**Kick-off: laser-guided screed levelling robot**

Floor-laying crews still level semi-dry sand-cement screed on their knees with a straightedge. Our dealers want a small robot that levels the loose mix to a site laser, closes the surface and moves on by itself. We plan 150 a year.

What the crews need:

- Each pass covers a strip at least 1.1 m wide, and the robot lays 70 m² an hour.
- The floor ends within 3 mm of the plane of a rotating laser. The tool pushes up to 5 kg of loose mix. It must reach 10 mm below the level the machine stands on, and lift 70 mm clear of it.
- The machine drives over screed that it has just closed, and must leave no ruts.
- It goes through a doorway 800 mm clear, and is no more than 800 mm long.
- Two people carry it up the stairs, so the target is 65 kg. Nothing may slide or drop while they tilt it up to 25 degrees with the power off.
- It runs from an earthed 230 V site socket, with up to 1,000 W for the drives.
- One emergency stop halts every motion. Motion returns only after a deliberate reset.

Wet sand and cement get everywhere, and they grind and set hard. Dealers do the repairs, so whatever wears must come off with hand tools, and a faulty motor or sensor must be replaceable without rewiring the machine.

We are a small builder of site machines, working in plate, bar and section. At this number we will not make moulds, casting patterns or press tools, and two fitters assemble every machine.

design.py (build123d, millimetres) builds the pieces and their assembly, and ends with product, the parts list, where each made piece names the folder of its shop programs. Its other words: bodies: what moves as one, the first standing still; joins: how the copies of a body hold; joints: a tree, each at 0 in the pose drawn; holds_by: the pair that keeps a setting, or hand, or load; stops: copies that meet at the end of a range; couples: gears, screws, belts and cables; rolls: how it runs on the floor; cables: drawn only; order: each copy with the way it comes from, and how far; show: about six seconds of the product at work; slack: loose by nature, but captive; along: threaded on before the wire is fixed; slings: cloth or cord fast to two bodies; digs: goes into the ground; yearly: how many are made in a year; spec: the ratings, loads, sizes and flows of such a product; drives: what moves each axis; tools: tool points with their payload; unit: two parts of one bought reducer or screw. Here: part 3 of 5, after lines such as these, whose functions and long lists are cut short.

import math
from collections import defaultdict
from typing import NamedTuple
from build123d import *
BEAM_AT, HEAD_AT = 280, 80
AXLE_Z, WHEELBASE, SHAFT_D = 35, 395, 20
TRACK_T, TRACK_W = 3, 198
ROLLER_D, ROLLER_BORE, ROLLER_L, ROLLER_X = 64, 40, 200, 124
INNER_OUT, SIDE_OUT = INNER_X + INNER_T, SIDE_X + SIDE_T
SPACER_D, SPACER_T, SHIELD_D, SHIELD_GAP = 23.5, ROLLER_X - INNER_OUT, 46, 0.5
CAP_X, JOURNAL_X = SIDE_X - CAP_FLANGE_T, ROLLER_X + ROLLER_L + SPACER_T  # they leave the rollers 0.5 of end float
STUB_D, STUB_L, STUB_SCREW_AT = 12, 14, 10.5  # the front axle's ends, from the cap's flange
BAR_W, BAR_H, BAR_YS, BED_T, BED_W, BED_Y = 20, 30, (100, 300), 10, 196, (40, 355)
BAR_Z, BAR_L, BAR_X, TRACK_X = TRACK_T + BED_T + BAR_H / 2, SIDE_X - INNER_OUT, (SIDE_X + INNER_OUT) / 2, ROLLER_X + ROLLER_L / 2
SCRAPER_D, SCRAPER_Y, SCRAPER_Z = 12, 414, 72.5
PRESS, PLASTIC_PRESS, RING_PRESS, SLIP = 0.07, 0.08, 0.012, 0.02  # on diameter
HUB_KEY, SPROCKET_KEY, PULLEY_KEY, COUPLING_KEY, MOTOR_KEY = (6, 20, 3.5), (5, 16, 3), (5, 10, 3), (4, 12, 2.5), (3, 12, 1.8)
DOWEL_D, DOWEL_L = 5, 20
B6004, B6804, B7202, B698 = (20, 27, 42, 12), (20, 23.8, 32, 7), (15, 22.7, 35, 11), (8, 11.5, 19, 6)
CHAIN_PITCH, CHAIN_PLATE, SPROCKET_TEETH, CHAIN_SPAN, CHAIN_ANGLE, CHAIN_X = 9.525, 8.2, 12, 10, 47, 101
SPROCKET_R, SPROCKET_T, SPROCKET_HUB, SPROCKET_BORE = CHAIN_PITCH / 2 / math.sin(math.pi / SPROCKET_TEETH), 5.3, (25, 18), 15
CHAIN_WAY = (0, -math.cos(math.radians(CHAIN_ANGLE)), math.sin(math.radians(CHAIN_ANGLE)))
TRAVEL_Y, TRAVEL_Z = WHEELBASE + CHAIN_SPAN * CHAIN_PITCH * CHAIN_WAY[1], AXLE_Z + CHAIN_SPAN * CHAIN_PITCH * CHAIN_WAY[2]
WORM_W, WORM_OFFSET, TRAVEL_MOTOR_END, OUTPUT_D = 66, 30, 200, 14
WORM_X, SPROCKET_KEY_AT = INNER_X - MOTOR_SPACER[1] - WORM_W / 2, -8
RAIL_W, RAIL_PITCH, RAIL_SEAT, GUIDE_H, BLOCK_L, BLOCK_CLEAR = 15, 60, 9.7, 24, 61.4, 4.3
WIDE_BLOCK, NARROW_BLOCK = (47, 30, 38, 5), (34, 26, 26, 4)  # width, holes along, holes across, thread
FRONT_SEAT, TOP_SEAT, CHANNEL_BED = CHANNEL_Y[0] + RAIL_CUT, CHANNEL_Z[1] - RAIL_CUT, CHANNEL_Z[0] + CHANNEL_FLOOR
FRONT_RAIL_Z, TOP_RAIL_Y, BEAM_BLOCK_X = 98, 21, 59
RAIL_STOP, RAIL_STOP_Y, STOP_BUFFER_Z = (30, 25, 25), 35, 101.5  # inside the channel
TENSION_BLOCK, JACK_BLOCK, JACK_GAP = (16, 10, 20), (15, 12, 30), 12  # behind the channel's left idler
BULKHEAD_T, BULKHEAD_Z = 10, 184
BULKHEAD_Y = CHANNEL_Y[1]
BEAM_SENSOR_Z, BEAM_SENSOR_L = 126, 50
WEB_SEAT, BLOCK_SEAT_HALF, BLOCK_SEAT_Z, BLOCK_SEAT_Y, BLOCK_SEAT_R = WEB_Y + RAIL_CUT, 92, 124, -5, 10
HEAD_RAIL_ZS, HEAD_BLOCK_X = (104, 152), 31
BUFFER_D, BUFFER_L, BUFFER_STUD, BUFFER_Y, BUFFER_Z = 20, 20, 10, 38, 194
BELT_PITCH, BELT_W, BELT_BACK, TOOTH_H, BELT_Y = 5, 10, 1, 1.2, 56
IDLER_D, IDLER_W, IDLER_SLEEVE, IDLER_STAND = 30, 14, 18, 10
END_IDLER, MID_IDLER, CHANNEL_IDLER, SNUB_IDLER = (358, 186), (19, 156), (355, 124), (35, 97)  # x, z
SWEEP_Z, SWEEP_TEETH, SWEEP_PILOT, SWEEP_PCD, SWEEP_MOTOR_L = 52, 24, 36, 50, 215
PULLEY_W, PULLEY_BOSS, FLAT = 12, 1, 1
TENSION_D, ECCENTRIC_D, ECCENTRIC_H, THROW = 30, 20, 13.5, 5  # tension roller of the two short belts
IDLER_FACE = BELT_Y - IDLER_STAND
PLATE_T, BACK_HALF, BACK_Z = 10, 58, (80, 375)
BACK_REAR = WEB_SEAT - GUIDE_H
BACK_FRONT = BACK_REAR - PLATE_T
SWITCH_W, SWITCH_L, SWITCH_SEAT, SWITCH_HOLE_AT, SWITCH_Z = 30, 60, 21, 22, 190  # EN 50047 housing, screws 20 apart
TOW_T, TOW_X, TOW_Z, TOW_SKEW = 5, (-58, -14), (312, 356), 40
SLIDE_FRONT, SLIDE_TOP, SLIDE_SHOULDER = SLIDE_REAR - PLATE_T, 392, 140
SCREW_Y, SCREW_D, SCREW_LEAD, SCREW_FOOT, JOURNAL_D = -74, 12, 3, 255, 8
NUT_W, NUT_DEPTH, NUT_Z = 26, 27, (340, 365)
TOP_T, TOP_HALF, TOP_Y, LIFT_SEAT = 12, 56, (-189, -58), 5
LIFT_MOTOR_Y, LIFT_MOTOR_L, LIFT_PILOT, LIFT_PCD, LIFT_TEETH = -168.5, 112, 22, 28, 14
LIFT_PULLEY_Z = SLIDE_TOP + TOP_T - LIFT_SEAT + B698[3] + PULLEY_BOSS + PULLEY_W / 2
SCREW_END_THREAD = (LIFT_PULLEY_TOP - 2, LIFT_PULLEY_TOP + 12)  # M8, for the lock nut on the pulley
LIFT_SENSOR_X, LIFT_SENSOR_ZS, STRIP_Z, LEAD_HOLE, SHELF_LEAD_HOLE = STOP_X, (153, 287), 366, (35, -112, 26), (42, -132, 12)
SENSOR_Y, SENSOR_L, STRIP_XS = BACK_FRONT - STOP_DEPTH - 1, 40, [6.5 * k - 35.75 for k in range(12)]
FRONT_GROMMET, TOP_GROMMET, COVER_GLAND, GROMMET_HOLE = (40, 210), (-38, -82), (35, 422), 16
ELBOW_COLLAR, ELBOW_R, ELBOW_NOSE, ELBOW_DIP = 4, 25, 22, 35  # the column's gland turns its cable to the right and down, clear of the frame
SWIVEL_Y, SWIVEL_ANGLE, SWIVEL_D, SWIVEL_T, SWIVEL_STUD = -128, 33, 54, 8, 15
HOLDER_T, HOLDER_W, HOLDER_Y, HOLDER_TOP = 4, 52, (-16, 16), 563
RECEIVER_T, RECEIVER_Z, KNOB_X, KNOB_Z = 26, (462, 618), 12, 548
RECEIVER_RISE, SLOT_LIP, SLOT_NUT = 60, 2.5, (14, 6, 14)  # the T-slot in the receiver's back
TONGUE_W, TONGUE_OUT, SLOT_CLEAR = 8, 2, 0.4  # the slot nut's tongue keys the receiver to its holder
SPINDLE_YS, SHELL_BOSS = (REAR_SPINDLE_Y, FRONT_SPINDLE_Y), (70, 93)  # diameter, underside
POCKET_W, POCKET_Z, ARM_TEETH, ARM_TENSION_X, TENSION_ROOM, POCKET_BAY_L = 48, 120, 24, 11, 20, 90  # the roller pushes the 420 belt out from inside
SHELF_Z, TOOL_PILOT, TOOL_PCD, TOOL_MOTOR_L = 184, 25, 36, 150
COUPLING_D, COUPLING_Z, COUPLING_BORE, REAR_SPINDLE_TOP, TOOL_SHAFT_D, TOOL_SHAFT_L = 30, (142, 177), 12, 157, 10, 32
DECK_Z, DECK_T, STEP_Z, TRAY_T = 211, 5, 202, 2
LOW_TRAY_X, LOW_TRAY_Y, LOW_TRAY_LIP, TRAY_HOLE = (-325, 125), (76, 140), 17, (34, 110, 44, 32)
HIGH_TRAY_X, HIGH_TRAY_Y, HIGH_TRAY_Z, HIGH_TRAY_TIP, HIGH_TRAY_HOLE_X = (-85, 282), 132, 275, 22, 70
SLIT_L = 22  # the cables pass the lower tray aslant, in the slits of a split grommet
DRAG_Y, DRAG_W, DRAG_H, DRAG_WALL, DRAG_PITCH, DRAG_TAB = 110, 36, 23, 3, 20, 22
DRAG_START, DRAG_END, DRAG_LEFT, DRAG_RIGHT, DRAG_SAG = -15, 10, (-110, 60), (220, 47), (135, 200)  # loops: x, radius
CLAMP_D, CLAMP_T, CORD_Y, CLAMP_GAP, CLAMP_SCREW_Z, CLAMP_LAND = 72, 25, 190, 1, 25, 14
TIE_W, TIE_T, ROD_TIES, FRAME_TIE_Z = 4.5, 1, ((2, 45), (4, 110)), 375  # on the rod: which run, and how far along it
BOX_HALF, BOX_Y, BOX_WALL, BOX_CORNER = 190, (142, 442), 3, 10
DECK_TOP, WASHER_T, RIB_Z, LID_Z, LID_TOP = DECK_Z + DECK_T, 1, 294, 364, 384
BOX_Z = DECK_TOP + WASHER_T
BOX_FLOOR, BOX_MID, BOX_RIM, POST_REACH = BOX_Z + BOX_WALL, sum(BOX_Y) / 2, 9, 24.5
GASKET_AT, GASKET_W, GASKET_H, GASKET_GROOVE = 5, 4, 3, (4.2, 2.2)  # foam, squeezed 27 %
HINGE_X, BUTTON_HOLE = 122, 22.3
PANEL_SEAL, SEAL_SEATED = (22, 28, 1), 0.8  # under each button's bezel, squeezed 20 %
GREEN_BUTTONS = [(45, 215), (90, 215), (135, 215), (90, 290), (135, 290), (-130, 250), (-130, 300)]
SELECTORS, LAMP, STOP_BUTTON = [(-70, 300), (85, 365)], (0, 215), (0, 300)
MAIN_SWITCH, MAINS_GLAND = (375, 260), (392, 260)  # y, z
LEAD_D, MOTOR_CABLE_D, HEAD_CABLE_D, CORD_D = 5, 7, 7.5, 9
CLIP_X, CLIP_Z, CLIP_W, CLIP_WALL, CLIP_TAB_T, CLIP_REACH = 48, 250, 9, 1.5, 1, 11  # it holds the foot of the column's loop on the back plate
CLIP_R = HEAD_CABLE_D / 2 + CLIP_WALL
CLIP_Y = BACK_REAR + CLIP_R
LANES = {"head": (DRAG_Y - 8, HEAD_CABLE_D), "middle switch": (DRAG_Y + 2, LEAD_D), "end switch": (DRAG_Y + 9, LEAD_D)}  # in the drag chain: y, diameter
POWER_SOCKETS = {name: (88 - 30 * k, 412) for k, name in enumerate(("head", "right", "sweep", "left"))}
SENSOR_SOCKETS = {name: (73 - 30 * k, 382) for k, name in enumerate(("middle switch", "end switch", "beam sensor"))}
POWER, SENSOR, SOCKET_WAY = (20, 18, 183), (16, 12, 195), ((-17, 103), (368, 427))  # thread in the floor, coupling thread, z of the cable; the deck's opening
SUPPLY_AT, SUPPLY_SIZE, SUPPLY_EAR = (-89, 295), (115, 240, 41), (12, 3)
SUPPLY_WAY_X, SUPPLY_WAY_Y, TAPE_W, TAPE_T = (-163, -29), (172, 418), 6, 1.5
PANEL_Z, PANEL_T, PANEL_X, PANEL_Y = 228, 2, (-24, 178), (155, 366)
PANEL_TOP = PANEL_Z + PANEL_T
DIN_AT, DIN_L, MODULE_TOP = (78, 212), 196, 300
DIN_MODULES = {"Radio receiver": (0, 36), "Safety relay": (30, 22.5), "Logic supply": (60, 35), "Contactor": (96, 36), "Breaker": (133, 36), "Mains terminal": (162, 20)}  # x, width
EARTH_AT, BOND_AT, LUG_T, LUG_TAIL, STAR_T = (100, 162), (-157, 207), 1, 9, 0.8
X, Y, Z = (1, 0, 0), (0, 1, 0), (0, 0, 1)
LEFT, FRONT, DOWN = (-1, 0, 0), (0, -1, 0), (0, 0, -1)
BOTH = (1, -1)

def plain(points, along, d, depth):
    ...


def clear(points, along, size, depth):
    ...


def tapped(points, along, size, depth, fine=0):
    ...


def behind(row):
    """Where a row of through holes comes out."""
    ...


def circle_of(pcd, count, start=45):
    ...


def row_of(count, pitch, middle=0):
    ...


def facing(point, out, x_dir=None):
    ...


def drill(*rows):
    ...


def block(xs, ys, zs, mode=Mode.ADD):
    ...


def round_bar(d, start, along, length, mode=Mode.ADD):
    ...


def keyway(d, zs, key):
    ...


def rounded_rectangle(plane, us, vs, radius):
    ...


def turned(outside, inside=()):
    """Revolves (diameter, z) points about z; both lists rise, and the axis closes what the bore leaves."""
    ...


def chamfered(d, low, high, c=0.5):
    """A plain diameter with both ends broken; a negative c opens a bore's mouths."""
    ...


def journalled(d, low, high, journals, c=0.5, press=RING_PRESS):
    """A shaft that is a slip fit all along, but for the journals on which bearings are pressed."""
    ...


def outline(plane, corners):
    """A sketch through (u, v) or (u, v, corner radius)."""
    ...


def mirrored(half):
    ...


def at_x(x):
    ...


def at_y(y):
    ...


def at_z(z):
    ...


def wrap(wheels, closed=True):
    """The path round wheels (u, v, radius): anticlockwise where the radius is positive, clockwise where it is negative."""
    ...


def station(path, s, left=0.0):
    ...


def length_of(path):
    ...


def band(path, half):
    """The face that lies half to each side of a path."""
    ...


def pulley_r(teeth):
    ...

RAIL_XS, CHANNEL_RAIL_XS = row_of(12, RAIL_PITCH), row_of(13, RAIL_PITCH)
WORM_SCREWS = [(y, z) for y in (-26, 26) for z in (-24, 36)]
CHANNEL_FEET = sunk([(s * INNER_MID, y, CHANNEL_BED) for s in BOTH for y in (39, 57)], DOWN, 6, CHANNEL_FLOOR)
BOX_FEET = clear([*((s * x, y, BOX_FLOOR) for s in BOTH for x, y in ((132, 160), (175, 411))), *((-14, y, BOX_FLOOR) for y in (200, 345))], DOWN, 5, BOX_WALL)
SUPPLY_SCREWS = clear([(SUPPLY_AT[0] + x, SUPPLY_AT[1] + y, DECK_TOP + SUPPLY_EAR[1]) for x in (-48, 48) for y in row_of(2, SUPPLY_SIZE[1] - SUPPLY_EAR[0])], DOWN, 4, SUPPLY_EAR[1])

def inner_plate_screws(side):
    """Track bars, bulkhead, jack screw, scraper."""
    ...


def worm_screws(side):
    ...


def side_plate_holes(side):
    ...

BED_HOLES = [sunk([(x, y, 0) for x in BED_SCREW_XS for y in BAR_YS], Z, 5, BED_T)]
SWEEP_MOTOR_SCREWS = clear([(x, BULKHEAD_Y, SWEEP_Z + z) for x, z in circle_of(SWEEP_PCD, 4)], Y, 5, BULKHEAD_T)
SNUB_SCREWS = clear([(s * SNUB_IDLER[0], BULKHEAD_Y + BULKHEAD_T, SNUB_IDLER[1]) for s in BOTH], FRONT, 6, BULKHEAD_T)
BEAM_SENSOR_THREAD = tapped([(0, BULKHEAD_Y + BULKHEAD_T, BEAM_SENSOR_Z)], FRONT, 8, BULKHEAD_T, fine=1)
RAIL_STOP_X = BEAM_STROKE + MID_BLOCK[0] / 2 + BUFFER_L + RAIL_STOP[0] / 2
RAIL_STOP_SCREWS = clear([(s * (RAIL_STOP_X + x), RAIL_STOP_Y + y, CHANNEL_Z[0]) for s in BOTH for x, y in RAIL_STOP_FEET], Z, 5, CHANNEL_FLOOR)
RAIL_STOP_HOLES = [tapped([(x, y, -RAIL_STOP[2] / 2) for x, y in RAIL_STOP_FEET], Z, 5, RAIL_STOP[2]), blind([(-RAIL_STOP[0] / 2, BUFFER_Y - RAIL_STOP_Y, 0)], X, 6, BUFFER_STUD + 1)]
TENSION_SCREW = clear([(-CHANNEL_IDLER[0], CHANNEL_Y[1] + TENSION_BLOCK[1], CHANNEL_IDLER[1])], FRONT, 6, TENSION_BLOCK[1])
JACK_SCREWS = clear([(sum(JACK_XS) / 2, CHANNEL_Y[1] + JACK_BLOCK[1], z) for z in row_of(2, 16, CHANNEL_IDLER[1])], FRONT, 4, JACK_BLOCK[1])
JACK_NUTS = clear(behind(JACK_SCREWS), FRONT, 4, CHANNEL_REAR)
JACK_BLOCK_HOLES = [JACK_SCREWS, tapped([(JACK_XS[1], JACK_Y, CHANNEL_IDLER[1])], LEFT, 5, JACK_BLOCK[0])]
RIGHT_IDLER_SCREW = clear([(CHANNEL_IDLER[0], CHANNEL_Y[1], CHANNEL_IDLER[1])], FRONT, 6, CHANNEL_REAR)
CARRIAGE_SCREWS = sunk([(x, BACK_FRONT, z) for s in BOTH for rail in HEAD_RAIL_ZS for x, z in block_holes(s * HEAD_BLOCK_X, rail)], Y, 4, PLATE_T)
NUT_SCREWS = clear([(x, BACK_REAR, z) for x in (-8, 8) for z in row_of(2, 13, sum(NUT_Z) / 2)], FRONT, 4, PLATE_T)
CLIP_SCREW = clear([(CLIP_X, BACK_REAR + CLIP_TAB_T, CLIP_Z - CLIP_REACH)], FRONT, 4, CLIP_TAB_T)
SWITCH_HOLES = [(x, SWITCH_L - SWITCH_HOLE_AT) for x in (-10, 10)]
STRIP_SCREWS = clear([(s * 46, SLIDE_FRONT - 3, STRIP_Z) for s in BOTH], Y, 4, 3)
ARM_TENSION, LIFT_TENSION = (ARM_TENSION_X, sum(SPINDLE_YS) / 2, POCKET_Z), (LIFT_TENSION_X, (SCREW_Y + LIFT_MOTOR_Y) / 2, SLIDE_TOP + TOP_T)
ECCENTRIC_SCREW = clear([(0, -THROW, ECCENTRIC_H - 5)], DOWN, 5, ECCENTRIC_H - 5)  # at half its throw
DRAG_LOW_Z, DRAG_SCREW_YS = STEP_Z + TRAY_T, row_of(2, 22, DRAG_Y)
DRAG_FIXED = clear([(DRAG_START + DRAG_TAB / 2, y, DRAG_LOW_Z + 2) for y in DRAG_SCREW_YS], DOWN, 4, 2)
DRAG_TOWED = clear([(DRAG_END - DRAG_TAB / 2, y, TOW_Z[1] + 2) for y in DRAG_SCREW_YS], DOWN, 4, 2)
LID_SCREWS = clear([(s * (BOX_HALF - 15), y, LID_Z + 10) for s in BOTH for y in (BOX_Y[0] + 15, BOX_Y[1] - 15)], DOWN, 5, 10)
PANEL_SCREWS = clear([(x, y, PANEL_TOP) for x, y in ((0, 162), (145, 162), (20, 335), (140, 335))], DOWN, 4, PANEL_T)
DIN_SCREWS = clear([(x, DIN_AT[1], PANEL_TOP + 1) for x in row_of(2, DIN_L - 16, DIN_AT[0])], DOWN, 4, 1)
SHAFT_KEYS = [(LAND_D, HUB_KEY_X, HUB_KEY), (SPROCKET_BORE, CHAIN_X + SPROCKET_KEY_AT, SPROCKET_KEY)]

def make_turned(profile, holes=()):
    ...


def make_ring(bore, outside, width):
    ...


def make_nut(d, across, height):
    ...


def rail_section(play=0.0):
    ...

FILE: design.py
def make_rail(length, count):
    xs = row_of(count, RAIL_PITCH)
    with BuildPart() as part:
        extrude(rail_section(), length / 2, both=True)
        drill(plain([(x, 0, RAIL_W) for x in xs], DOWN, 7.5, RAIL_W - RAIL_SEAT), clear([(x, 0, RAIL_W) for x in xs], DOWN, 4, RAIL_W))
    return part.part


def block_threads(kind, height):
    return tapped([(x, y, height) for x in row_of(2, kind[1]) for y in row_of(2, kind[2])], DOWN, kind[3], 9 if kind is WIDE_BLOCK else 5)


def make_guide_block(kind, height):
    with BuildPart() as part:
        block((-BLOCK_L / 2, BLOCK_L / 2), (-16.5, 16.5), (BLOCK_CLEAR, height - 0.5))
        block((-19.7, 19.7), (-kind[0] / 2, kind[0] / 2), (height - 9 if kind is WIDE_BLOCK else BLOCK_CLEAR, height))
        extrude(rail_section(0.04), BLOCK_L, both=True, mode=Mode.SUBTRACT)
        drill(block_threads(kind, height))
    return part.part


def make_buffer():
    return make_turned(([(6, -BUFFER_STUD), (6, 0), (BUFFER_D, 0), (BUFFER_D, BUFFER_L - 1), (BUFFER_D - 2, BUFFER_L)],))


def make_idler():
    half, rim = IDLER_W / 2, IDLER_D + 4
    return make_turned(([(rim, -half), (rim, 1 - half), (IDLER_D, 1 - half), (IDLER_D, half - 1), (rim, half - 1), (rim, half)], [(14, -half), (14, half)]))


def make_idler_sleeve():
    return make_ring(6, 14, IDLER_SLEEVE)


def make_tension_roller():
    return make_turned((chamfered(TENSION_D, ECCENTRIC_H - PULLEY_W, ECCENTRIC_H), [(ECCENTRIC_D, ECCENTRIC_H - PULLEY_W), (ECCENTRIC_D, ECCENTRIC_H)]))


def make_eccentric():
    return make_turned(([(ECCENTRIC_D, 0), (ECCENTRIC_D, ECCENTRIC_H)],), [ECCENTRIC_SCREW, plain(ECCENTRIC_SCREW.points, Z, 9, 5)])


def pulley_thread(teeth, way=X):
    return tapped([tuple(Vector(way) * pulley_r(teeth))], tuple(-Vector(way)), 4, pulley_r(teeth))


def make_pulley(teeth, bore, flanges=BOTH, key=None, *holes):
    r, half = pulley_r(teeth), PULLEY_W / 2
    with BuildPart() as part:
        with BuildSketch():
            Circle(r)
            with PolarLocations(r, teeth):
                Polygon((0.5, -1.7), (0.5, 1.7), (-1.7, 0.7), (-1.7, -0.7), align=None, mode=Mode.SUBTRACT)
        extrude(amount=half, both=True)
        for s in flanges:
            round_bar(2 * r + 4.5, (0, 0, s * half), (0, 0, -s), 0.5)
        round_bar(bore + (7 if key else 3), (0, 0, -half), DOWN, PULLEY_BOSS)
        round_bar(bore, (0, 0, half), DOWN, 2 * PULLEY_W, Mode.SUBTRACT)
        if key:
            keyway(bore, (-PULLEY_W, PULLEY_W), key)
        drill(*holes)
    return part.part


def make_toothed_belt(wheels, toothed, first_tooth=0.0):
    """Wheels by the root line of the teeth; the teeth that lie in a pulley's grooves are left out."""
    path = wrap(wheels)
    ends = [length_of(path[:k]) for k in range(len(path) + 1)]
    wraps = [2 * ((k - 1) % len(wheels)) + 1 for k in toothed]
    in_mesh = lambda s: any(ends[k] - 9 < u < ends[k + 1] + 9 for k in wraps for u in (s, s + ends[-1]))
    features = [(ends[k], [path[k].edge()]) for k in wraps]
    for s in (first_tooth % BELT_PITCH + k * BELT_PITCH for k in range(1, int(ends[-1] / BELT_PITCH) - 1)):
        if not in_mesh(s):
            corners = [station(path, s + ahead, left)[0] for ahead, left in ((-1.3, 0), (-0.9, TOOTH_H), (0.9, TOOTH_H), (1.3, 0))]
            features.append((s, [Edge.make_line(a, b) for a, b in zip(corners, corners[1:])]))
    teeth = [edges for _, edges in sorted(features, key=lambda f: f[0])]
    inside = [edge for this, after in zip(teeth, teeth[1:] + teeth[:1]) for edge in (*this, Edge.make_line(this[-1] @ 1, after[0] @ 0))]
    with BuildPart() as part:
        extrude(at_z(-BELT_W / 2) * Face(Wire([run.edge(-BELT_BACK) for run in path]), [Wire(inside)]), BELT_W, dir=Z, clean=False)
    return part.part


# One belt serves both stages: from the head over the beam's idlers, down into the channel and round the motor's pulley.
# The head moves with the belt wherever the beam stands, and takes the beam along once its clamp bar meets a buffer.
ON_TEETH, ON_BACK = IDLER_D / 2 + TOOTH_H, -IDLER_D / 2 - BELT_BACK
SWEEP_WHEELS = [(BEAM_AT + END_IDLER[0], END_IDLER[1], ON_TEETH), (BEAM_AT - END_IDLER[0], END_IDLER[1], ON_TEETH), (BEAM_AT - MID_IDLER[0], MID_IDLER[1], ON_BACK),
                (-CHANNEL_IDLER[0], CHANNEL_IDLER[1], ON_TEETH), (-SNUB_IDLER[0], SNUB_IDLER[1], ON_BACK), (0, SWEEP_Z, pulley_r(SWEEP_TEETH)),
                (*SNUB_IDLER, ON_BACK), (*CHANNEL_IDLER, ON_TEETH), (BEAM_AT + MID_IDLER[0], MID_IDLER[1], ON_BACK)]


def make_sweep_belt():  # cut from the roll, its ends butt under the clamp cap; drawn endless
    return make_toothed_belt(SWEEP_WHEELS, [5], SWEEP_WHEELS[0][0] - HEAD_AT + BELT_PITCH / 2)


ARM_WHEELS = [*((0, y, pulley_r(ARM_TEETH)) for y in SPINDLE_YS), (*ARM_TENSION[:2], TENSION_D / 2 + TOOTH_H)]
LIFT_WHEELS = [(0, SCREW_Y, pulley_r(LIFT_TEETH)), (*LIFT_TENSION[:2], -TENSION_D / 2 - BELT_BACK), (0, LIFT_MOTOR_Y, pulley_r(LIFT_TEETH))]


def make_arm_belt():  # AT5: the 12 teeth in mesh bear 370 N, and the peak torque asks 314; drawn with T5's teeth
    return make_toothed_belt(ARM_WHEELS, [0, 1])


def make_lift_belt():
    return make_toothed_belt(LIFT_WHEELS, [0, 2])


def sprocket_thread(bore):
    return tapped([(-SPROCKET_HUB[0] / 2, 0, SPROCKET_KEY_AT - 3)], X, 5, (SPROCKET_HUB[0] - bore + 1) / 2)


def make_sprocket(bore):
    with BuildPart() as part:
        with BuildSketch():
            Circle(SPROCKET_R + 1.8)
            with PolarLocations(SPROCKET_R, SPROCKET_TEETH, start_angle=90 - 180 / SPROCKET_TEETH):
                Circle(3.3, mode=Mode.SUBTRACT)
        extrude(amount=SPROCKET_T / 2, both=True)
        round_bar(SPROCKET_HUB[0], (0, 0, 0), DOWN, SPROCKET_HUB[1])
        round_bar(bore, (0, 0, SPROCKET_T), DOWN, SPROCKET_HUB[1] + SPROCKET_T, Mode.SUBTRACT)
        keyway(bore, (-SPROCKET_HUB[1], SPROCKET_T), SPROCKET_KEY)
        drill(sprocket_thread(bore))
    return part.part


def make_roller_chain():
    span = CHAIN_SPAN * CHAIN_PITCH
    turns = [math.radians(-90 + 360 * (k + 0.5) / SPROCKET_TEETH) for k in range(SPROCKET_TEETH // 2)]
    half = [(span / 2 + SPROCKET_R * math.cos(a), SPROCKET_R * math.sin(a)) for a in turns]
    half += [(x, half[-1][1]) for x in row_of(CHAIN_SPAN, CHAIN_PITCH)]
    with BuildPart() as part:
        for s in BOTH:
            with BuildSketch(at_z(s * 2.9)):
                SlotCenterToCenter(span, 2 * SPROCKET_R + CHAIN_PLATE)
                SlotCenterToCenter(span, 2 * SPROCKET_R - CHAIN_PLATE, mode=Mode.SUBTRACT)
            extrude(amount=s * 2.4)
        with Locations(*[(s * x, s * y) for s in BOTH for x, y in half]):
            Cylinder(6.35 / 2, 5.8)
            Cylinder(1.6, 13.5)
    return part.part


WORM_THREADS = [tapped([(s * WORM_W / 2, y, z) for y, z in WORM_SCREWS], (-s, 0, 0), 6, 15) for s in BOTH]


def make_travel_motor():  # its output plugs in from either side
    with BuildPart() as part:
        extrude(outline(Plane.YZ, [(-40, -38, 22), (40, -38, 22), (40, 56, 8), (-40, 56, 8)]), WORM_W / 2, both=True)
        round_bar(60, (0, -40, WORM_OFFSET), FRONT, TRAVEL_MOTOR_END - 60)
        round_bar(46, (0, -40, WORM_OFFSET), FRONT, TRAVEL_MOTOR_END - 40)
        round_bar(OUTPUT_D, (-WORM_W / 2, 0, 0), X, WORM_W, Mode.SUBTRACT)
        drill(*WORM_THREADS)
    return part.part


def shaft_key(d, z, key):
    """The key that a motor's shaft comes with."""
    block((0, d / 2 - key[2] + key[0]), row_of(2, key[0]), row_of(2, key[1], z))


def make_travel_output():
    with BuildPart() as part:
        turned(chamfered(OUTPUT_D, WORM_X - WORM_W / 2 - CHAIN_X, SPROCKET_T / 2))
        shaft_key(OUTPUT_D, SPROCKET_KEY_AT, SPROCKET_KEY)
    return part.part


def face_threads(pcd, size):
    return tapped([(x, y, 0) for x, y in circle_of(pcd, 4)], DOWN, size, 3 * size)


def make_gear_motor(gear_d, motor_d, length, pilot, pcd, size, shaft):
    """A planetary gear motor below its flange, which lies on z = 0."""
    gear, cap = -0.36 * length, -0.9 * length
    with BuildPart() as part:
        turned([(motor_d - 8, -length), (motor_d - 6, cap), (motor_d, cap), (motor_d, gear), (gear_d, gear), (gear_d, 0), (pilot, 0), (pilot, 2)], [(0, -15), (shaft, -15), (shaft, 2)])
        drill(face_threads(pcd, size))
    return part.part


def make_motor_shaft(d, length, key=None):
    with BuildPart() as part:
        turned([(d, -15), (d, length - 0.5), (d - 1, length)])
        if key:
            shaft_key(d, length - 2 - key[1] / 2, key)
        else:
            block((d / 2 - FLAT, d), (-d, d), (length - 17, length), Mode.SUBTRACT)
    return part.part


# The coupling's two hubs: bore, ends, key. Their half shells let it come off sideways, and a new belt then passes between the shafts.
COUPLING_HUBS = [(COUPLING_BORE, (COUPLING_Z[0], REAR_SPINDLE_TOP + 0.5), COUPLING_KEY), (TOOL_SHAFT_D, (SHELF_Z + PLATE_T - TOOL_SHAFT_L - 0.5, COUPLING_Z[1]), MOTOR_KEY)]
half_shell_screws = lambda zs: clear([(-5, s * 10, sum(zs) / 2) for s in BOTH], X, 4, 5 - CLAMP_GAP)
COUPLING_THREADS = [tapped([(0, y, z) for _, y, z in half_shell_screws(zs).points], X, 4, 11) for _, zs, _ in COUPLING_HUBS]


def make_coupling():  # jaws and spider are drawn as one
    with BuildPart() as part:
        turned(chamfered(COUPLING_D, *COUPLING_Z, 1))
        for bore, zs, key in COUPLING_HUBS:
            round_bar(bore, (0, 0, zs[0]), Z, zs[1] - zs[0], Mode.SUBTRACT)
            keyway(bore, zs, key)
            block((-COUPLING_D, 0), (-COUPLING_D, COUPLING_D), zs, Mode.SUBTRACT)
        drill(*COUPLING_THREADS)
    return part.part


def make_half_shell(bore, zs, _):
    with BuildPart() as part:
        turned(chamfered(COUPLING_D, zs[0] + 0.5, zs[1] - 0.5), [(bore, zs[0] + 0.5), (bore, zs[1] - 0.5)])
        block((-CLAMP_GAP, COUPLING_D), (-COUPLING_D, COUPLING_D), zs, Mode.SUBTRACT)
        drill(half_shell_screws(zs), plain(half_shell_screws(zs).points, LEFT, 7.5, COUPLING_D))
    return part.part


def make_lead_screw():  # the rolled thread is left plain
    shoulder, top = SLIDE_TOP + LIFT_SEAT - B698[3], SCREW_END_THREAD[1]
    journal = (shoulder, SLIDE_TOP + TOP_T - LIFT_SEAT + B698[3])
    with BuildPart() as part:
        turned([*chamfered(SCREW_D, SCREW_FOOT, shoulder), *journalled(JOURNAL_D, shoulder, top, [journal], press=RING_PRESS / 2)[3:]])
        block((JOURNAL_D / 2 - FLAT, JOURNAL_D), (-JOURNAL_D, JOURNAL_D), (LIFT_PULLEY_Z - 3, LIFT_PULLEY_Z + 3), Mode.SUBTRACT)
    return part.part


NUT_THREADS = tapped(behind(NUT_SCREWS), FRONT, 4, 8)


def make_lead_nut():
    with BuildPart() as part:
        block((-NUT_W / 2, NUT_W / 2), (BACK_FRONT - NUT_DEPTH, BACK_FRONT), NUT_Z)
        round_bar(SCREW_D + 0.1, (0, SCREW_Y, NUT_Z[0]), Z, NUT_Z[1] - NUT_Z[0], Mode.SUBTRACT)
        drill(NUT_THREADS)
    return part.part


def make_switch_housing(nose_d, nose_l):
    """Lies on z = 0, its head toward -y and its gland toward +y."""
    half = SWITCH_W / 2
    with BuildPart() as part:
        block((-half, half), (0, SWITCH_L), (0, SWITCH_W))
        fillet(part.edges().filter_by(Axis.Y), 2.5)
        for s in BOTH:
            block((s * (half - 4), s * half), (0, 14), (0, SWITCH_W), Mode.SUBTRACT)
        round_bar(nose_d, (0, 0, half), FRONT, nose_l)
        drill(plain([(x, y, SWITCH_W) for x, y in SWITCH_HOLES], DOWN, 7.5, SWITCH_W - SWITCH_SEAT), clear([(x, y, SWITCH_W) for x, y in SWITCH_HOLES], DOWN, 4, SWITCH_W),
              plain([(0, SWITCH_L, half)], FRONT, 16, 10))
    return part.part


def make_feeler_switch():
    start = (0, -10, SWITCH_W / 2)
    with BuildPart() as part:
        add(make_switch_housing(9, 12))
        with BuildLine() as whisker:
            FilletPolyline(start, (0, -24, start[2]), (0, -58, -24), (0, -40, -42), radius=4)
        with BuildSketch(Plane(origin=start, z_dir=FRONT)):
            Circle(0.8)
        sweep(path=whisker.line)
    return part.part


def make_gland(cable_d):  # one M16 gland for 5 to 10, with its seal closed on the cable
    with BuildPart() as part:
        turned([(16, -8), (16, 0), (15.2, 0), (15.2, 5.5), (21.2, 5.5), (21.2, 19), (20, 20.5), (15.2, 25)], [(10, -8), (10, 14), (cable_d, 16), (cable_d, 22), (10, 25)])
        add(make_nut(15, 19, 3.5))
    return part.part


def make_elbow_gland():  # M16, for 5 to 10, with its seal closed on the cable
    nose_at = (ELBOW_R, 0, ELBOW_COLLAR + ELBOW_R)
    with BuildPart() as part:
        with BuildSketch(at_z(ELBOW_COLLAR)) as ring:
            Circle(8)
            Circle(5, mode=Mode.SUBTRACT)
        extrude(ring.sketch, ELBOW_COLLAR + 8, dir=DOWN)
        revolve(ring.sketch, Axis((ELBOW_R, 0, ELBOW_COLLAR), Y), 90)
        add(make_nut(15, 19, 3.5))
        round_bar(19, nose_at, X, ELBOW_NOSE)
        fillet(part.edges().sort_by(Axis.X)[-1], 4)
        round_bar(HEAD_CABLE_D, nose_at, X, ELBOW_NOSE, Mode.SUBTRACT)
    return part.part


def make_grommet(bore, wall):
    return make_turned(([(GROMMET_HOLE + 2, -wall - 2), (GROMMET_HOLE + 4, -wall), (GROMMET_HOLE, -wall), (GROMMET_HOLE, 0), (27, 0), (26, 2.5), (12, 5)], [(bore, -wall - 2), (bore, 5)]))


def make_tray_grommet():  # its two halves are drawn as one
    x, y, length, width = TRAY_HOLE
    with BuildPart() as part:
        for z, height, grow in ((STEP_Z - 1, 1, 4), (STEP_Z, TRAY_T, 0), (STEP_Z + TRAY_T, 1, 4)):
            with BuildSketch(at_z(z)):
                with Locations((x, y)):
                    SlotOverall(length + grow, width + grow, rotation=90)
                for lane, d in LANES.values():
                    with Locations((x - 1, lane)):
                        SlotOverall(SLIT_L, d + 0.5, mode=Mode.SUBTRACT)
            extrude(amount=height)
    return part.part


def make_sensor(length):
    return make_turned((chamfered(8, -length, 0),))


def make_socket(thread_d, coupling_d, _):
    """Its flange lies under the box's floor, which is z = 0, and +z is down."""
    return make_turned(([(thread_d, -10), (thread_d, 0), (thread_d + 4, 0), (thread_d + 4, 3), (coupling_d, 3), (coupling_d, 13)],))


PLUG_NOSE = 26


def make_plug(thread_d, coupling_d, z):
    """An angled plug in its socket's place; the cable leaves along +x."""
    low, body = BOX_Z - z, coupling_d + 3
    with BuildPart() as part:
        turned([(coupling_d + 5, 4), (coupling_d + 5, 16), (body, 16), (body, low + body / 2 - 2), (body - 4, low + body / 2)], [(coupling_d, 4), (coupling_d, 13), (0, 13)])
        round_bar(thread_d - 5, (0, 0, low), X, PLUG_NOSE)
    return part.part


STRAIGHT_PLUG_L = 44


def make_straight_plug():
    """Stands in its socket's place on a sweep switch; the cable leaves along +z."""
    d = SENSOR[1]
    return make_turned(([(d + 5, 4), (d + 5, 16), (d + 3, 16), (d + 3, STRAIGHT_PLUG_L - 2), (d - 1, STRAIGHT_PLUG_L)], [(d, 4), (d, 13), (0, 13)]))


def make_tie(*bundle):
    """A cable tie round circles (u, v, diameter), with its head on the first."""
    with BuildPart() as part:
        with BuildSketch():
            add(band(wrap([(u, v, (d + TIE_T) / 2) for u, v, d in bundle]), TIE_T / 2))
            with Locations((-bundle[0][2] / 2 - TIE_T / 2, 0)):
                Rectangle(TIE_W, TIE_W, align=(Align.MAX, Align.CENTER))
        extrude(amount=TIE_W / 2, both=True)
    return part.part


def make_cable_clip():  # its band and rubber lining are drawn as one, closed on the cable
    with BuildPart() as part:
        with BuildSketch(at_y(BACK_REAR)):
            with Locations((CLIP_X, CLIP_Z - CLIP_REACH)):
                Circle(CLIP_W / 2)
                Rectangle(CLIP_W, CLIP_REACH, align=(Align.CENTER, Align.MIN))
        extrude(amount=CLIP_TAB_T, dir=Y)
        round_bar(2 * CLIP_R, (CLIP_X - CLIP_W / 2, CLIP_Y, CLIP_Z), X, CLIP_W)
        round_bar(HEAD_CABLE_D, (CLIP_X - CLIP_W / 2, CLIP_Y, CLIP_Z), X, CLIP_W, Mode.SUBTRACT)
        drill(CLIP_SCREW)
    return part.part


def make_terminal_strip():
    with BuildPart() as part:
        block((-52, 52), (SLIDE_FRONT - 3, SLIDE_FRONT), (STRIP_Z - 8, STRIP_Z + 8))
        with Locations(*[(x, SLIDE_FRONT - 10, STRIP_Z) for x in STRIP_XS]):
            Box(5.5, 14, 16)
        drill(STRIP_SCREWS)
    return part.part


RECEIVER_BACK = HOLDER_Y[0] + HOLDER_T
SLOT_NUT_THREAD = tapped([(KNOB_X, RECEIVER_BACK - TONGUE_OUT, KNOB_Z)], Y, 6, TONGUE_OUT + SLOT_LIP + SLOT_NUT[1])
WINDOW = ((-20, 20), (RECEIVER_BACK + RECEIVER_T - 1.5, RECEIVER_BACK + RECEIVER_T), (RECEIVER_Z[1] - 55, RECEIVER_Z[1] - 8))


def make_receiver():
    face = RECEIVER_BACK + RECEIVER_T
    with BuildPart() as part:
        block((-HOLDER_W / 2, HOLDER_W / 2), (RECEIVER_BACK, face), RECEIVER_Z)
        fillet(part.edges(), 3)
        block(*WINDOW, Mode.SUBTRACT)
        for x in row_of(3, 13):
            round_bar(10, (x, face, WINDOW[2][0] - 10), Y, 1)
        block((-11, 11), (face - 1.5, face), (RECEIVER_Z[0] + 7, RECEIVER_Z[0] + 13), Mode.SUBTRACT)
        slot = (KNOB_Z - SLOT_NUT[2] / 2 - RECEIVER_RISE, KNOB_Z + SLOT_NUT[2] / 2)
        block(row_of(2, TONGUE_W + SLOT_CLEAR, KNOB_X), (RECEIVER_BACK, RECEIVER_BACK + SLOT_LIP), slot, Mode.SUBTRACT)
        block(row_of(2, SLOT_NUT[0] + SLOT_CLEAR, KNOB_X), (RECEIVER_BACK + SLOT_LIP, RECEIVER_BACK + SLOT_LIP + SLOT_NUT[1] + 1), slot, Mode.SUBTRACT)
    return part.part


def make_slot_nut():
    with BuildPart() as part:
        with Locations((KNOB_X, RECEIVER_BACK + SLOT_LIP + SLOT_NUT[1] / 2, KNOB_Z)):
            Box(*SLOT_NUT)
        with BuildSketch(at_y(RECEIVER_BACK + SLOT_LIP)):
            with Locations((KNOB_X, KNOB_Z)):
                SlotOverall(SLOT_NUT[2], TONGUE_W, rotation=90)
        extrude(amount=SLOT_LIP + TONGUE_OUT)
        drill(SLOT_NUT_THREAD)
    return part.part


def make_receiver_window():
    with BuildPart() as part:
        block(*WINDOW)
    return part.part


def make_star_knob():
    with BuildPart() as part:
        with BuildSketch(at_z(6)):
            Circle(13)
            with PolarLocations(16.5, 6):
                Circle(5, mode=Mode.SUBTRACT)
        extrude(amount=10)
        turned([(6, -12), (6, 0), (18, 0), (18, 6)])
    return part.part


def drag_path():
    low, mid, top = (z + DRAG_H / 2 for z in (DRAG_LOW_Z, HIGH_TRAY_Z, TOW_Z[1]))
    return wrap([(DRAG_START, low, 0), (DRAG_LEFT[0], low + DRAG_LEFT[1], -DRAG_LEFT[1]), (DRAG_SAG[0], mid + DRAG_SAG[1], DRAG_SAG[1]),
                 (DRAG_RIGHT[0], mid + DRAG_RIGHT[1], DRAG_RIGHT[1]), (DRAG_END + 25, top + 100, -100), (DRAG_END, top, 0)], closed=False)


# Two lengths that each bend one way are joined back to back where the S turns: each rests on its stops and carries its own run.
def make_drag_chain():  # its links are drawn as one piece
    path, inside = drag_path(), DRAG_W / 2 - DRAG_WALL
    links = [station(path, s) for s in row_of(int(length_of(path) / DRAG_PITCH), DRAG_PITCH, length_of(path) / 2)]
    frames = [Location(p, math.degrees(a)) for p, a in links]
    ys = (DRAG_Y - DRAG_W / 2, DRAG_Y + DRAG_W / 2)
    with BuildPart() as part:
        block((DRAG_START - 5, DRAG_START + DRAG_TAB), ys, (DRAG_LOW_Z, DRAG_LOW_Z + 2))
        block((DRAG_END - DRAG_TAB, DRAG_END + 5), ys, (TOW_Z[1], TOW_Z[1] + 2))
        drill(DRAG_FIXED, DRAG_TOWED)
        for s in BOTH:
            extrude(at_y(DRAG_Y + s * inside) * band(path, DRAG_H / 2), DRAG_WALL, dir=(0, s, 0))
            with BuildSketch(at_y(DRAG_Y + s * DRAG_W / 2)):
                with Locations(*frames):
                    Circle(3)
                    with Locations((DRAG_PITCH / 2, 0)):
                        Rectangle(1, DRAG_H - 2)
            extrude(amount=0.8, dir=(0, -s, 0), mode=Mode.SUBTRACT, clean=False)
        with BuildSketch(at_y(DRAG_Y - inside)):
            with Locations(*frames), GridLocations(0, DRAG_H - 3.6, 1, 2):
                Rectangle(11, 2.4)
        extrude(amount=2 * inside, dir=Y, clean=False)
    return part.part


def box_outline(z, inset=0.0):
    with BuildSketch(at_z(z)) as sketch:
        with Locations((0, BOX_MID)):
            RectangleRounded(2 * (BOX_HALF - inset), BOX_Y[1] - BOX_Y[0] - 2 * inset, BOX_CORNER - inset)
    return sketch.sketch


def corner_posts(low, high):
    for u in BOTH:
        for y, v in zip(BOX_Y, BOTH):
            block((u * (BOX_HALF - POST_REACH), u * (BOX_HALF - 4)), (y + v * POST_REACH, y + v * 2.5), (low, high))


def box_rim(way):
    extrude(box_outline(LID_Z, 2) - box_outline(LID_Z, BOX_RIM), 5, dir=way)


def gasket_line(z, width):
    """Runs inside the lid's screws, so that no hole passes it by."""
    def loop(grow):
        side, post = GASKET_AT - grow, POST_REACH - 3.5 - grow
        x, y, out, into = BOX_HALF - side, BOX_HALF - post, 3 + grow, 5 - grow
        return outline(at_z(z), mirrored([(y, BOX_Y[0] + side, out), (y, BOX_Y[0] + post, into), (x, BOX_Y[0] + post, out), (x, BOX_Y[1] - post, out), (y, BOX_Y[1] - post, into), (y, BOX_Y[1] - side, out)]))
    return loop(width / 2) - loop(-width / 2)


def make_lid_gasket():
    with BuildPart() as part:
        extrude(gasket_line(LID_Z + GASKET_GROOVE[1], GASKET_W), GASKET_H, dir=DOWN)
    return part.part


def hinge_knuckles(front, rear, mode):
    for s in BOTH:
        block((s * HINGE_X - 14, s * HINGE_X + 14), (front, rear), (LID_Z, LID_TOP - 3), mode)


BOX_THREADS = [tapped(behind(LID_SCREWS), DOWN, 5, 12), tapped(behind(PANEL_SCREWS), DOWN, 4, 9)]


def make_control_box():
    with BuildPart() as part:
        extrude(box_outline(BOX_Z), LID_Z - BOX_Z)
        extrude(box_outline(RIB_Z - 2.5, -3), 5)
        extrude(box_outline(BOX_FLOOR, BOX_WALL), LID_Z - BOX_FLOOR, mode=Mode.SUBTRACT)
        extrude(rounded_rectangle(at_z(BOX_Z), SUPPLY_WAY_X, SUPPLY_WAY_Y, 4), BOX_WALL, mode=Mode.SUBTRACT)
        corner_posts(BOX_FLOOR, LID_Z)
        box_rim(DOWN)
        hinge_knuckles(BOX_Y[0], BOX_Y[0] + 1.8, Mode.ADD)
        for x, y, _ in PANEL_SCREWS.points:
            round_bar(12, (x, y, BOX_FLOOR), Z, PANEL_Z - BOX_FLOOR)
        for spots, size in ((POWER_SOCKETS, POWER), (SENSOR_SOCKETS, SENSOR)):
            drill(plain([(x, y, BOX_FLOOR) for x, y in spots.values()], DOWN, size[0] + 0.2, BOX_WALL))
        drill(BOX_FEET, *BOX_THREADS, plain([(BOX_HALF, *MAINS_GLAND)], LEFT, 16.2, BOX_WALL), plain([(-BOX_HALF, *MAIN_SWITCH)], X, BUTTON_HOLE, BOX_WALL))
    return part.part


def make_floor_gasket():  # the washers under the box let it be squeezed by a third
    grown = lambda ends: (ends[0] - TAPE_W, ends[1] + TAPE_W)
    with BuildPart() as part:
        extrude(rounded_rectangle(at_z(DECK_TOP), grown(SUPPLY_WAY_X), grown(SUPPLY_WAY_Y), 4 + TAPE_W), TAPE_T)
        extrude(rounded_rectangle(at_z(DECK_TOP), SUPPLY_WAY_X, SUPPLY_WAY_Y, 4), TAPE_T, mode=Mode.SUBTRACT)
    return part.part


def make_box_lid():
    with BuildPart() as part:
        extrude(box_outline(LID_Z), LID_TOP - LID_Z)
        chamfer(part.edges().group_by(Axis.Z)[-1], 2.5)
        chamfer(part.edges().group_by(Axis.Z)[0], 1.5)
        extrude(box_outline(LID_Z, BOX_WALL), LID_TOP - LID_Z - BOX_WALL, mode=Mode.SUBTRACT)
        corner_posts(LID_Z, LID_TOP - BOX_WALL)
        box_rim(Z)
        extrude(gasket_line(LID_Z, GASKET_GROOVE[0]), GASKET_GROOVE[1], dir=Z, mode=Mode.SUBTRACT)
        hinge_knuckles(BOX_Y[0], BOX_Y[0] + 2, Mode.SUBTRACT)
        drill(LID_SCREWS, plain(LID_SCREWS.points, Z, 10, LID_TOP - LID_Z), plain([(x, y, LID_TOP) for x, y in (*GREEN_BUTTONS, *SELECTORS, LAMP, STOP_BUTTON)], DOWN, BUTTON_HOLE, BOX_WALL))
    return part.part


BARREL_L = 38
BARREL = [(20, -BARREL_L), (20, -16), (22, -16), (22, 0)]  # IEC 60947-5-1, for a 22.3 hole


def make_push_button():
    return make_turned(([*BARREL, (30, 0), (30, 12), (27, 15)],))


def make_lamp():
    return make_turned(([*BARREL, (29, 0), (29, 5), (24, 8)],))


def make_stop_button():
    return make_turned(([*BARREL, (32, 0), (30, 20), (22, 20), (22, 30), (40, 30), (40, 40), (32, 46)],))


def make_selector(plate=0):
    with BuildPart() as part:
        turned([*BARREL, (30, 0), (30, 12)])
        block((-4, 4), (-14, 14), (12, 30))
        if plate:
            block((-plate / 2, plate / 2), (-plate / 2, plate / 2), (0, 5))
    return part.part


def make_power_supply():
    (x, y), (width, length, height), (ear, ear_t) = SUPPLY_AT, SUPPLY_SIZE, SUPPLY_EAR
    with BuildPart() as part:
        block(row_of(2, width, x), row_of(2, length, y), (DECK_TOP, DECK_TOP + ear_t))
        block(row_of(2, width, x), row_of(2, length - 2 * ear, y), (DECK_TOP, DECK_TOP + height))
        block(row_of(2, width - 6, x), (y - length / 2 + ear, y - length / 2 + ear + 18), (DECK_TOP + 22, DECK_TOP + height), Mode.SUBTRACT)
        drill(SUPPLY_SCREWS)
    return part.part


def make_din_rail():  # EN 60715, 35 x 7.5
    half = [(13.5, 0), (13.5, 6.5), (17.5, 6.5), (17.5, 7.5), (12.5, 7.5), (12.5, 1)]
    with BuildPart() as part:
        extrude(outline(at_x(DIN_AT[0]), [(DIN_AT[1] + u, PANEL_TOP + v) for u, v in mirrored(half)]), DIN_L / 2, both=True)
        drill(DIN_SCREWS)
    return part.part


MODULE_SHOULDER = MODULE_TOP - 18


def make_din_module(name):
    x, width = DIN_MODULES[name]
    half = [(17.5, PANEL_TOP + 7.5), (17.5, PANEL_TOP + 6.5), (16, PANEL_TOP + 6.5), (16, PANEL_TOP + 3), (42, PANEL_TOP + 3), (42, MODULE_SHOULDER), (22.5, MODULE_SHOULDER), (22.5, MODULE_TOP)]
    with BuildPart() as part:
        extrude(outline(at_x(x), [(DIN_AT[1] + u, v) for u, v in mirrored(half)]), width / 2, both=True)
    return part.part


def make_earth_lug():
    with BuildPart() as part:
        with BuildSketch():
            Circle(4.5)
            Rectangle(LUG_TAIL + 4, 6, align=(Align.MAX, Align.CENTER))
            Circle(2.65, mode=Mode.SUBTRACT)
        extrude(amount=LUG_T)
    return part.part


def make_mains_plug():
    return make_turned(([(34, -104), (40, -100), (40, -58), (43, -58), (43, -50), (37, -50), (35, -22), (16, -8), (12, 0)],))

# ---------------------------------------------------------------- places, bodies and order of assembly

PLACES, BODIES, JOINS, ORDER = defaultdict(list), defaultdict(list, chassis=[]), [], []
OPEN_GROUPS = [ORDER]
HERE, BEAM, HEAD = Location(), Pos(BEAM_AT, 0, 0), Pos(HEAD_AT, 0, 0)
RECEIVER = HEAD * Pos(0, SWIVEL_Y, 0) * Rot(0, 0, SWIVEL_ANGLE)


def fit(body, name, *places):
    """Notes where copies of a piece sit and which body carries them; gives their names."""
    copies = [f"{name}-{len(PLACES[name]) + k + 1}" for k in range(len(places))]
    PLACES[name] += places
    BODIES[body] += copies
    return copies


def put(copies, way=None, travel=40, **more):
    OPEN_GROUPS[-1].append({"put": list(copies), **({"from": list(way), "travel": travel} if way else {}), **more})
    return copies


def join(these, those, how):
    JOINS.extend([a, b, how] for a, b in zip(these, those * len(these) if len(those) == 1 else those))


class Group:
    """What is built aside, and then put in as one."""

    def __init__(self, name, way, travel):
        self.name, self.way, self.travel = name, way, travel

    def __enter__(self):
        OPEN_GROUPS.append([])

    def __exit__(self, *_):
        steps = OPEN_GROUPS.pop()
        OPEN_GROUPS[-1].append({"group": self.name, "steps": steps})
        put(["@" + self.name], self.way, self.travel)


def axis_of(place):
    return tuple(round(c, 6) for c in Plane(place).z_dir)


def screws(body, name, row, frame=HERE, seat=0.0):
    """Drives screws into a row of holes; seat lifts them off the holes' mouths."""
    places = [frame * facing(Vector(p) - Vector(row.along) * seat, -Vector(row.along)) for p in row.points]
    return put(fit(body, name, *places), axis_of(places[0]), int(name.rpartition("x")[2]) + 8)


def lock_nuts(row, *path):
    """M4 lock nuts where a row of holes in thin sheet comes out."""
    return put(fit("chassis", "Lock nut M4", *[facing(p, row.along) for p in behind(row)]), path=list(path))


def set_screw(body, name, frame, z, shaft_r, way=X):
    """A set screw along a hub's x, with its tip on the shaft."""
    length = int(name.rpartition("x")[2])
    place = frame * facing(Vector(way) * (shaft_r + length) + Vector(0, 0, z), way)
    return put(fit(body, name, place), axis_of(place), 60)


def bearing(size, outer_body, inner_body, place, way, housing=None):
    """Its outer ring is pressed into the housing, if one is named."""
    outer, inner = fit(outer_body, f"Bearing {size} outer ring", place), fit(inner_body, f"Bearing {size} inner ring", place)
    put(outer + inner, way, 30)
    if housing:
        join(outer, housing, "press")
    return inner


def lay_key(body, name, frame, d, z, key):
    place = frame * facing((d / 2 - key[2], 0, z), X, Z)
    return put(fit(body, name, place), axis_of(place), 10)


def dowels(pair, piece):
    """Pressed half into a piece's edge, where it meets the plate that has their hole and slot."""
    way = tuple(-c for c in pair.along)
    join(put(fit("slide", "Dowel", *[HEAD * facing(Vector(p) - Vector(way) * DOWEL_L / 2, way) for p in behind(pair)]), way, 15), piece, "press")


def tension_roller(name, at):
    put(fit("slide", "Eccentric", HEAD * Pos(at)) + fit(name, "Tension roller", HEAD * Pos(at)), Z, 30)
    screws("slide", "Cap screw M5x16", ECCENTRIC_SCREW, HEAD * Pos(at))


def rail(body, name, place, count):
    copy = put(fit(body, name, place), axis_of(place), 30)
    screws(body, "Cap screw M4x16", clear([(x, 0, RAIL_SEAT) for x in row_of(count, RAIL_PITCH)], DOWN, 4, RAIL_SEAT), place)
    return copy


IDLERS = []


def idler(body, frame, x, z, from_front, way):
    """An idler and its sleeve, which stands on a face before or behind the belt."""
    name, out = f"idler {len(IDLERS) + 1}", 1 if from_front else -1
    IDLERS.append({"name": name, "type": "hinge", "on": body, "moves": name, "at": list((frame * Pos(x, BELT_Y, z)).position), "axis": Y})
    put(fit(body, "Idler sleeve", frame * facing((x, BELT_Y - out * IDLER_STAND, z), (0, out, 0))) + fit(name, "Idler", frame * facing((x, BELT_Y, z), Y)), way, 60)


def gland(body, name, place, wall):
    put(fit(body, name, place), axis_of(place), 20)
    put(fit(body, "Gland nut", place * Pos(0, 0, -wall) * Rot(180, 0, 0)), tuple(-c for c in axis_of(place)), 12)


def panel_device(name, places):
    put(fit("chassis", "Panel seal", *places), axis_of(places[0]), 10)
    put(fit("chassis", name, *[p * Pos(0, 0, SEAL_SEATED) for p in places]), axis_of(places[0]), 50)
    put(fit("chassis", "Panel nut", *[p * Pos(0, 0, -BOX_WALL) * Rot(180, 0, 0) for p in places]), tuple(-c for c in axis_of(places[0])), 40)


# Tower and drives
SIDES = {1: ("right", "drive shaft", "travel"), -1: ("left", "left drive shaft", "left travel")}  # hand, the shaft's body, its joint
ON_DRIVE_SHAFT = lambda x, side=1: facing((x, WHEELBASE, AXLE_Z), (side, 0, 0), CHAIN_WAY)
ON_AXLE = lambda x, side=1, x_dir=DOWN: facing((x, 0, AXLE_Z), (side, 0, 0), x_dir)
SWEEP_FLANGE, SWEEP_PULLEY = (facing((0, y, SWEEP_Z), FRONT, Z) for y in (BULKHEAD_Y + BULKHEAD_T, BELT_Y))

put(fit("chassis", "Bulkhead", HERE))
put(fit("chassis", "Sweep motor", SWEEP_FLANGE) + fit("sweep pulley", "Sweep motor shaft", SWEEP_FLANGE), Y, 50)
screws("chassis", "Cap screw M5x20", SWEEP_MOTOR_SCREWS)
put(fit("sweep pulley", "Sweep pulley", SWEEP_PULLEY), FRONT)
set_screw("sweep pulley", "Set screw M4x6", SWEEP_PULLEY, 0, OUTPUT_D / 2, LEFT)
for side, (hand, shaft_body, travel) in SIDES.items():
    out, back, near, far = (side, 0, 0), (-side, 0, 0), side * ROLLER_X, side * (ROLLER_X + ROLLER_L)
    on_shaft, on_output = ON_DRIVE_SHAFT(0, side), facing((side * CHAIN_X, TRAVEL_Y, TRAVEL_Z), out, CHAIN_WAY)
    with Group(f"{hand} inner plate", out, 130):
        put(fit("chassis", f"Inner plate {hand}", HERE))
        put(fit("chassis", "Track bar", *[Pos(side * BAR_X, y, BAR_Z) * Rot(0, 0, 90 - 90 * side) for y in BAR_YS]), out)
        screws("chassis", "Button screw M6x20", inner_plate_screws(side)[0])
        bed = Pos(side * TRACK_X, 0, TRACK_T)
        put(fit("chassis", "Slide bed", bed), DOWN)
        screws("chassis", "Sunk screw M5x20", BED_HOLES[0], bed)
        with Group(f"{hand} drive shaft", out, 60):  # each bearing is pressed on by its inner ring, against a spacer and the shaft's shoulder
            shaft = put(fit(shaft_body, "Drive shaft", on_shaft))
            lay_key(shaft_body, "Key", on_shaft, *SHAFT_KEYS[0])
            with Group(f"{hand} drive roller", out, 230):
                roller = put(fit(shaft_body, "Drive roller", ON_DRIVE_SHAFT(near, side)))
                for x, way in ((near, side), (far, -side)):
                    join(put(fit(shaft_body, "Roller hub", ON_DRIVE_SHAFT(x, way)), (-way, 0, 0)), roller, "press")
                    join(put(fit(shaft_body, "Lagging", ON_DRIVE_SHAFT(x, way)), (-way, 0, 0), 110), roller, "glue")
            for x, way in ((near, -side), (far, side)):
                put(fit(shaft_body, "Spacer", ON_DRIVE_SHAFT(x, way)), (way, 0, 0), 60)
                join(bearing(6804, "chassis", shaft_body, ON_DRIVE_SHAFT(x + way * SPACER_T, way), (way, 0, 0)), shaft, "press")
        lay_key(shaft_body, "Sprocket key", on_shaft, *SHAFT_KEYS[1])
        put(fit(shaft_body, "Shaft sprocket", ON_DRIVE_SHAFT(side * CHAIN_X, side)), back)
        set_screw(shaft_body, "Set screw M5x5", ON_DRIVE_SHAFT(side * CHAIN_X, side), SPROCKET_KEY_AT - 3, SPROCKET_BORE / 2, LEFT)
        put(fit("chassis", "Motor spacer", *[facing(p, back) for p in behind(worm_screws(side))]), back)
        with Group(f"{hand} travel motor", back, 50):
            put(fit("chassis", "Travel motor", Pos(side * WORM_X, TRAVEL_Y, TRAVEL_Z)) + fit(f"{travel} output", "Travel motor shaft", on_output))
            put(fit(f"{travel} output", "Motor sprocket", on_output), out)
            set_screw(f"{travel} output", "Set screw M5x5", on_output, SPROCKET_KEY_AT - 3, OUTPUT_D / 2, LEFT)
        put(fit("chassis", "Washer M6", *[facing(p, out) for p in worm_screws(side).points]), out)
        screws("chassis", "Cap screw M6x55", worm_screws(side), seat=1.6)
        put(fit("chassis", "Roller chain", facing((side * CHAIN_X, (WHEELBASE + TRAVEL_Y) / 2, (AXLE_Z + TRAVEL_Z) / 2), out, CHAIN_WAY)), in_place="wound")
    screws("chassis", "Cap screw M5x20", inner_plate_screws(side)[1])

# Front rollers, belts and side plates
put(fit("chassis", "Front axle", ON_AXLE(0)), X, 480)
for side, (hand, *_) in SIDES.items():
    out, back, near, far = (side, 0, 0), (-side, 0, 0), side * ROLLER_X, side * (ROLLER_X + ROLLER_L)
    put(fit("chassis", "Spacer", ON_AXLE(side * INNER_OUT, side)), out, 230)
    with Group(f"{hand} front roller", out, 230):
        roller = put(fit(f"{hand} roller", "Roller", ON_AXLE(near, side)))
        for x, way in ((near, side), (far, -side)):
            bearing(6004, f"{hand} roller", "chassis", ON_AXLE(x, way), (-way, 0, 0), roller)
    put(fit("chassis", "Travel belt", Pos(side * TRACK_X, WHEELBASE / 2, AXLE_Z)), in_place="wound")  # slipped over slack, while the axle stands back
    screws("chassis", "Cap screw M6x40", inner_plate_screws(side)[2])
    put(fit("chassis", "Scraper", Pos(side * BAR_X, SCRAPER_Y, SCRAPER_Z)), Z)  # after the belt, whose rib doesn't pass under it
    screws("chassis", "Button screw M6x20", inner_plate_screws(side)[3])
    put(fit("chassis", "Spacer", ON_AXLE(side * JOURNAL_X, -side)), out)
    axle_cap = ON_AXLE(side * CAP_X, side, Y)
    with Group(f"{hand} side plate", out, 40):  # it draws off by hand for a change of belts
        plate = put(fit("chassis", f"Side plate {hand}", HERE))
        for name, place in (("Axle cap", axle_cap), ("Bearing cap", ON_DRIVE_SHAFT(side * CAP_X, side))):
            join(put(fit("chassis", name, place), back), plate, "press")
    screws("chassis", "Sunk screw M6x20", side_plate_holes(side)[0])
    set_screw("chassis", "Set screw M6x16", axle_cap, STUB_SCREW_AT, STUB_D / 2 - 0.05)

# Fixed channel
FRONT_GUIDE, TOP_GUIDE = facing((0, FRONT_SEAT, FRONT_RAIL_Z), FRONT, X), Pos(0, TOP_RAIL_Y, TOP_SEAT)
BEAM_SENSOR_Y, stop_buffers = IDLER_FACE + 1.5, {}
with Group("channel", Z, 140):
    put(fit("chassis", "Channel", HERE))
    for s in BOTH:
        place = Pos(s * RAIL_STOP_X, RAIL_STOP_Y, STOP_BUFFER_Z) * Rot(0, 90 - 90 * s, 0)
        with Group(f"{SIDES[s][0]} rail stop", (s, 0, 0), 80):
            put(fit("chassis", "Rail stop", place))
            stop_buffers[s], = put(fit("chassis", "Buffer", place * facing(RAIL_STOP_HOLES[1].points[0], LEFT)), (-s, 0, 0))
    screws("chassis", "Button screw M5x16", RAIL_STOP_SCREWS)
screws("chassis", "Sunk screw M6x20", CHANNEL_FEET)
for guide in (FRONT_GUIDE, TOP_GUIDE):
    rail("chassis", "Channel rail", guide, len(CHANNEL_RAIL_XS))
for s in BOTH:
    idler("chassis", HERE, s * SNUB_IDLER[0], SNUB_IDLER[1], False, Z)
    idler("chassis", HERE, s * CHANNEL_IDLER[0], CHANNEL_IDLER[1], False, Z)
screws("chassis", "Button screw M6x20", SNUB_SCREWS)
screws("chassis", "Button screw M6x20", RIGHT_IDLER_SCREW)
put(fit("chassis", "Tension block", HERE) + fit("chassis", "Jack block", HERE), Y)
screws("chassis", "Cap screw M6x30", TENSION_SCREW)
screws("chassis", "Cap screw M4x25", JACK_SCREWS)
lock_nuts(JACK_NUTS, [0, -12, 0], [0, 0, 60])
screws("chassis", "Button screw M5x35", JACK_BLOCK_HOLES[1], seat=35 - JACK_BLOCK[0] - JACK_GAP)
put(fit("chassis", "Beam sensor", facing((0, BEAM_SENSOR_Y, BEAM_SENSOR_Z), FRONT)), Y, 45)
put(fit("chassis", "Sensor nut", facing(BEAM_SENSOR_THREAD.points[0], Y)), Y, 25)
put(fit("beam", "Beam block", *[BEAM * guide * Pos(-BEAM_BLOCK_X, 0, 0) for guide in (FRONT_GUIDE, TOP_GUIDE)]), X, 200)
put(fit("beam", "Beam block", *[BEAM * guide * Pos(BEAM_BLOCK_X, 0, 0) for guide in (FRONT_GUIDE, TOP_GUIDE)]), X, 200)

# Moving beam
HEAD_GUIDES = [facing((0, WEB_SEAT, z), FRONT, X) for z in HEAD_RAIL_ZS]
beam_buffers = {}
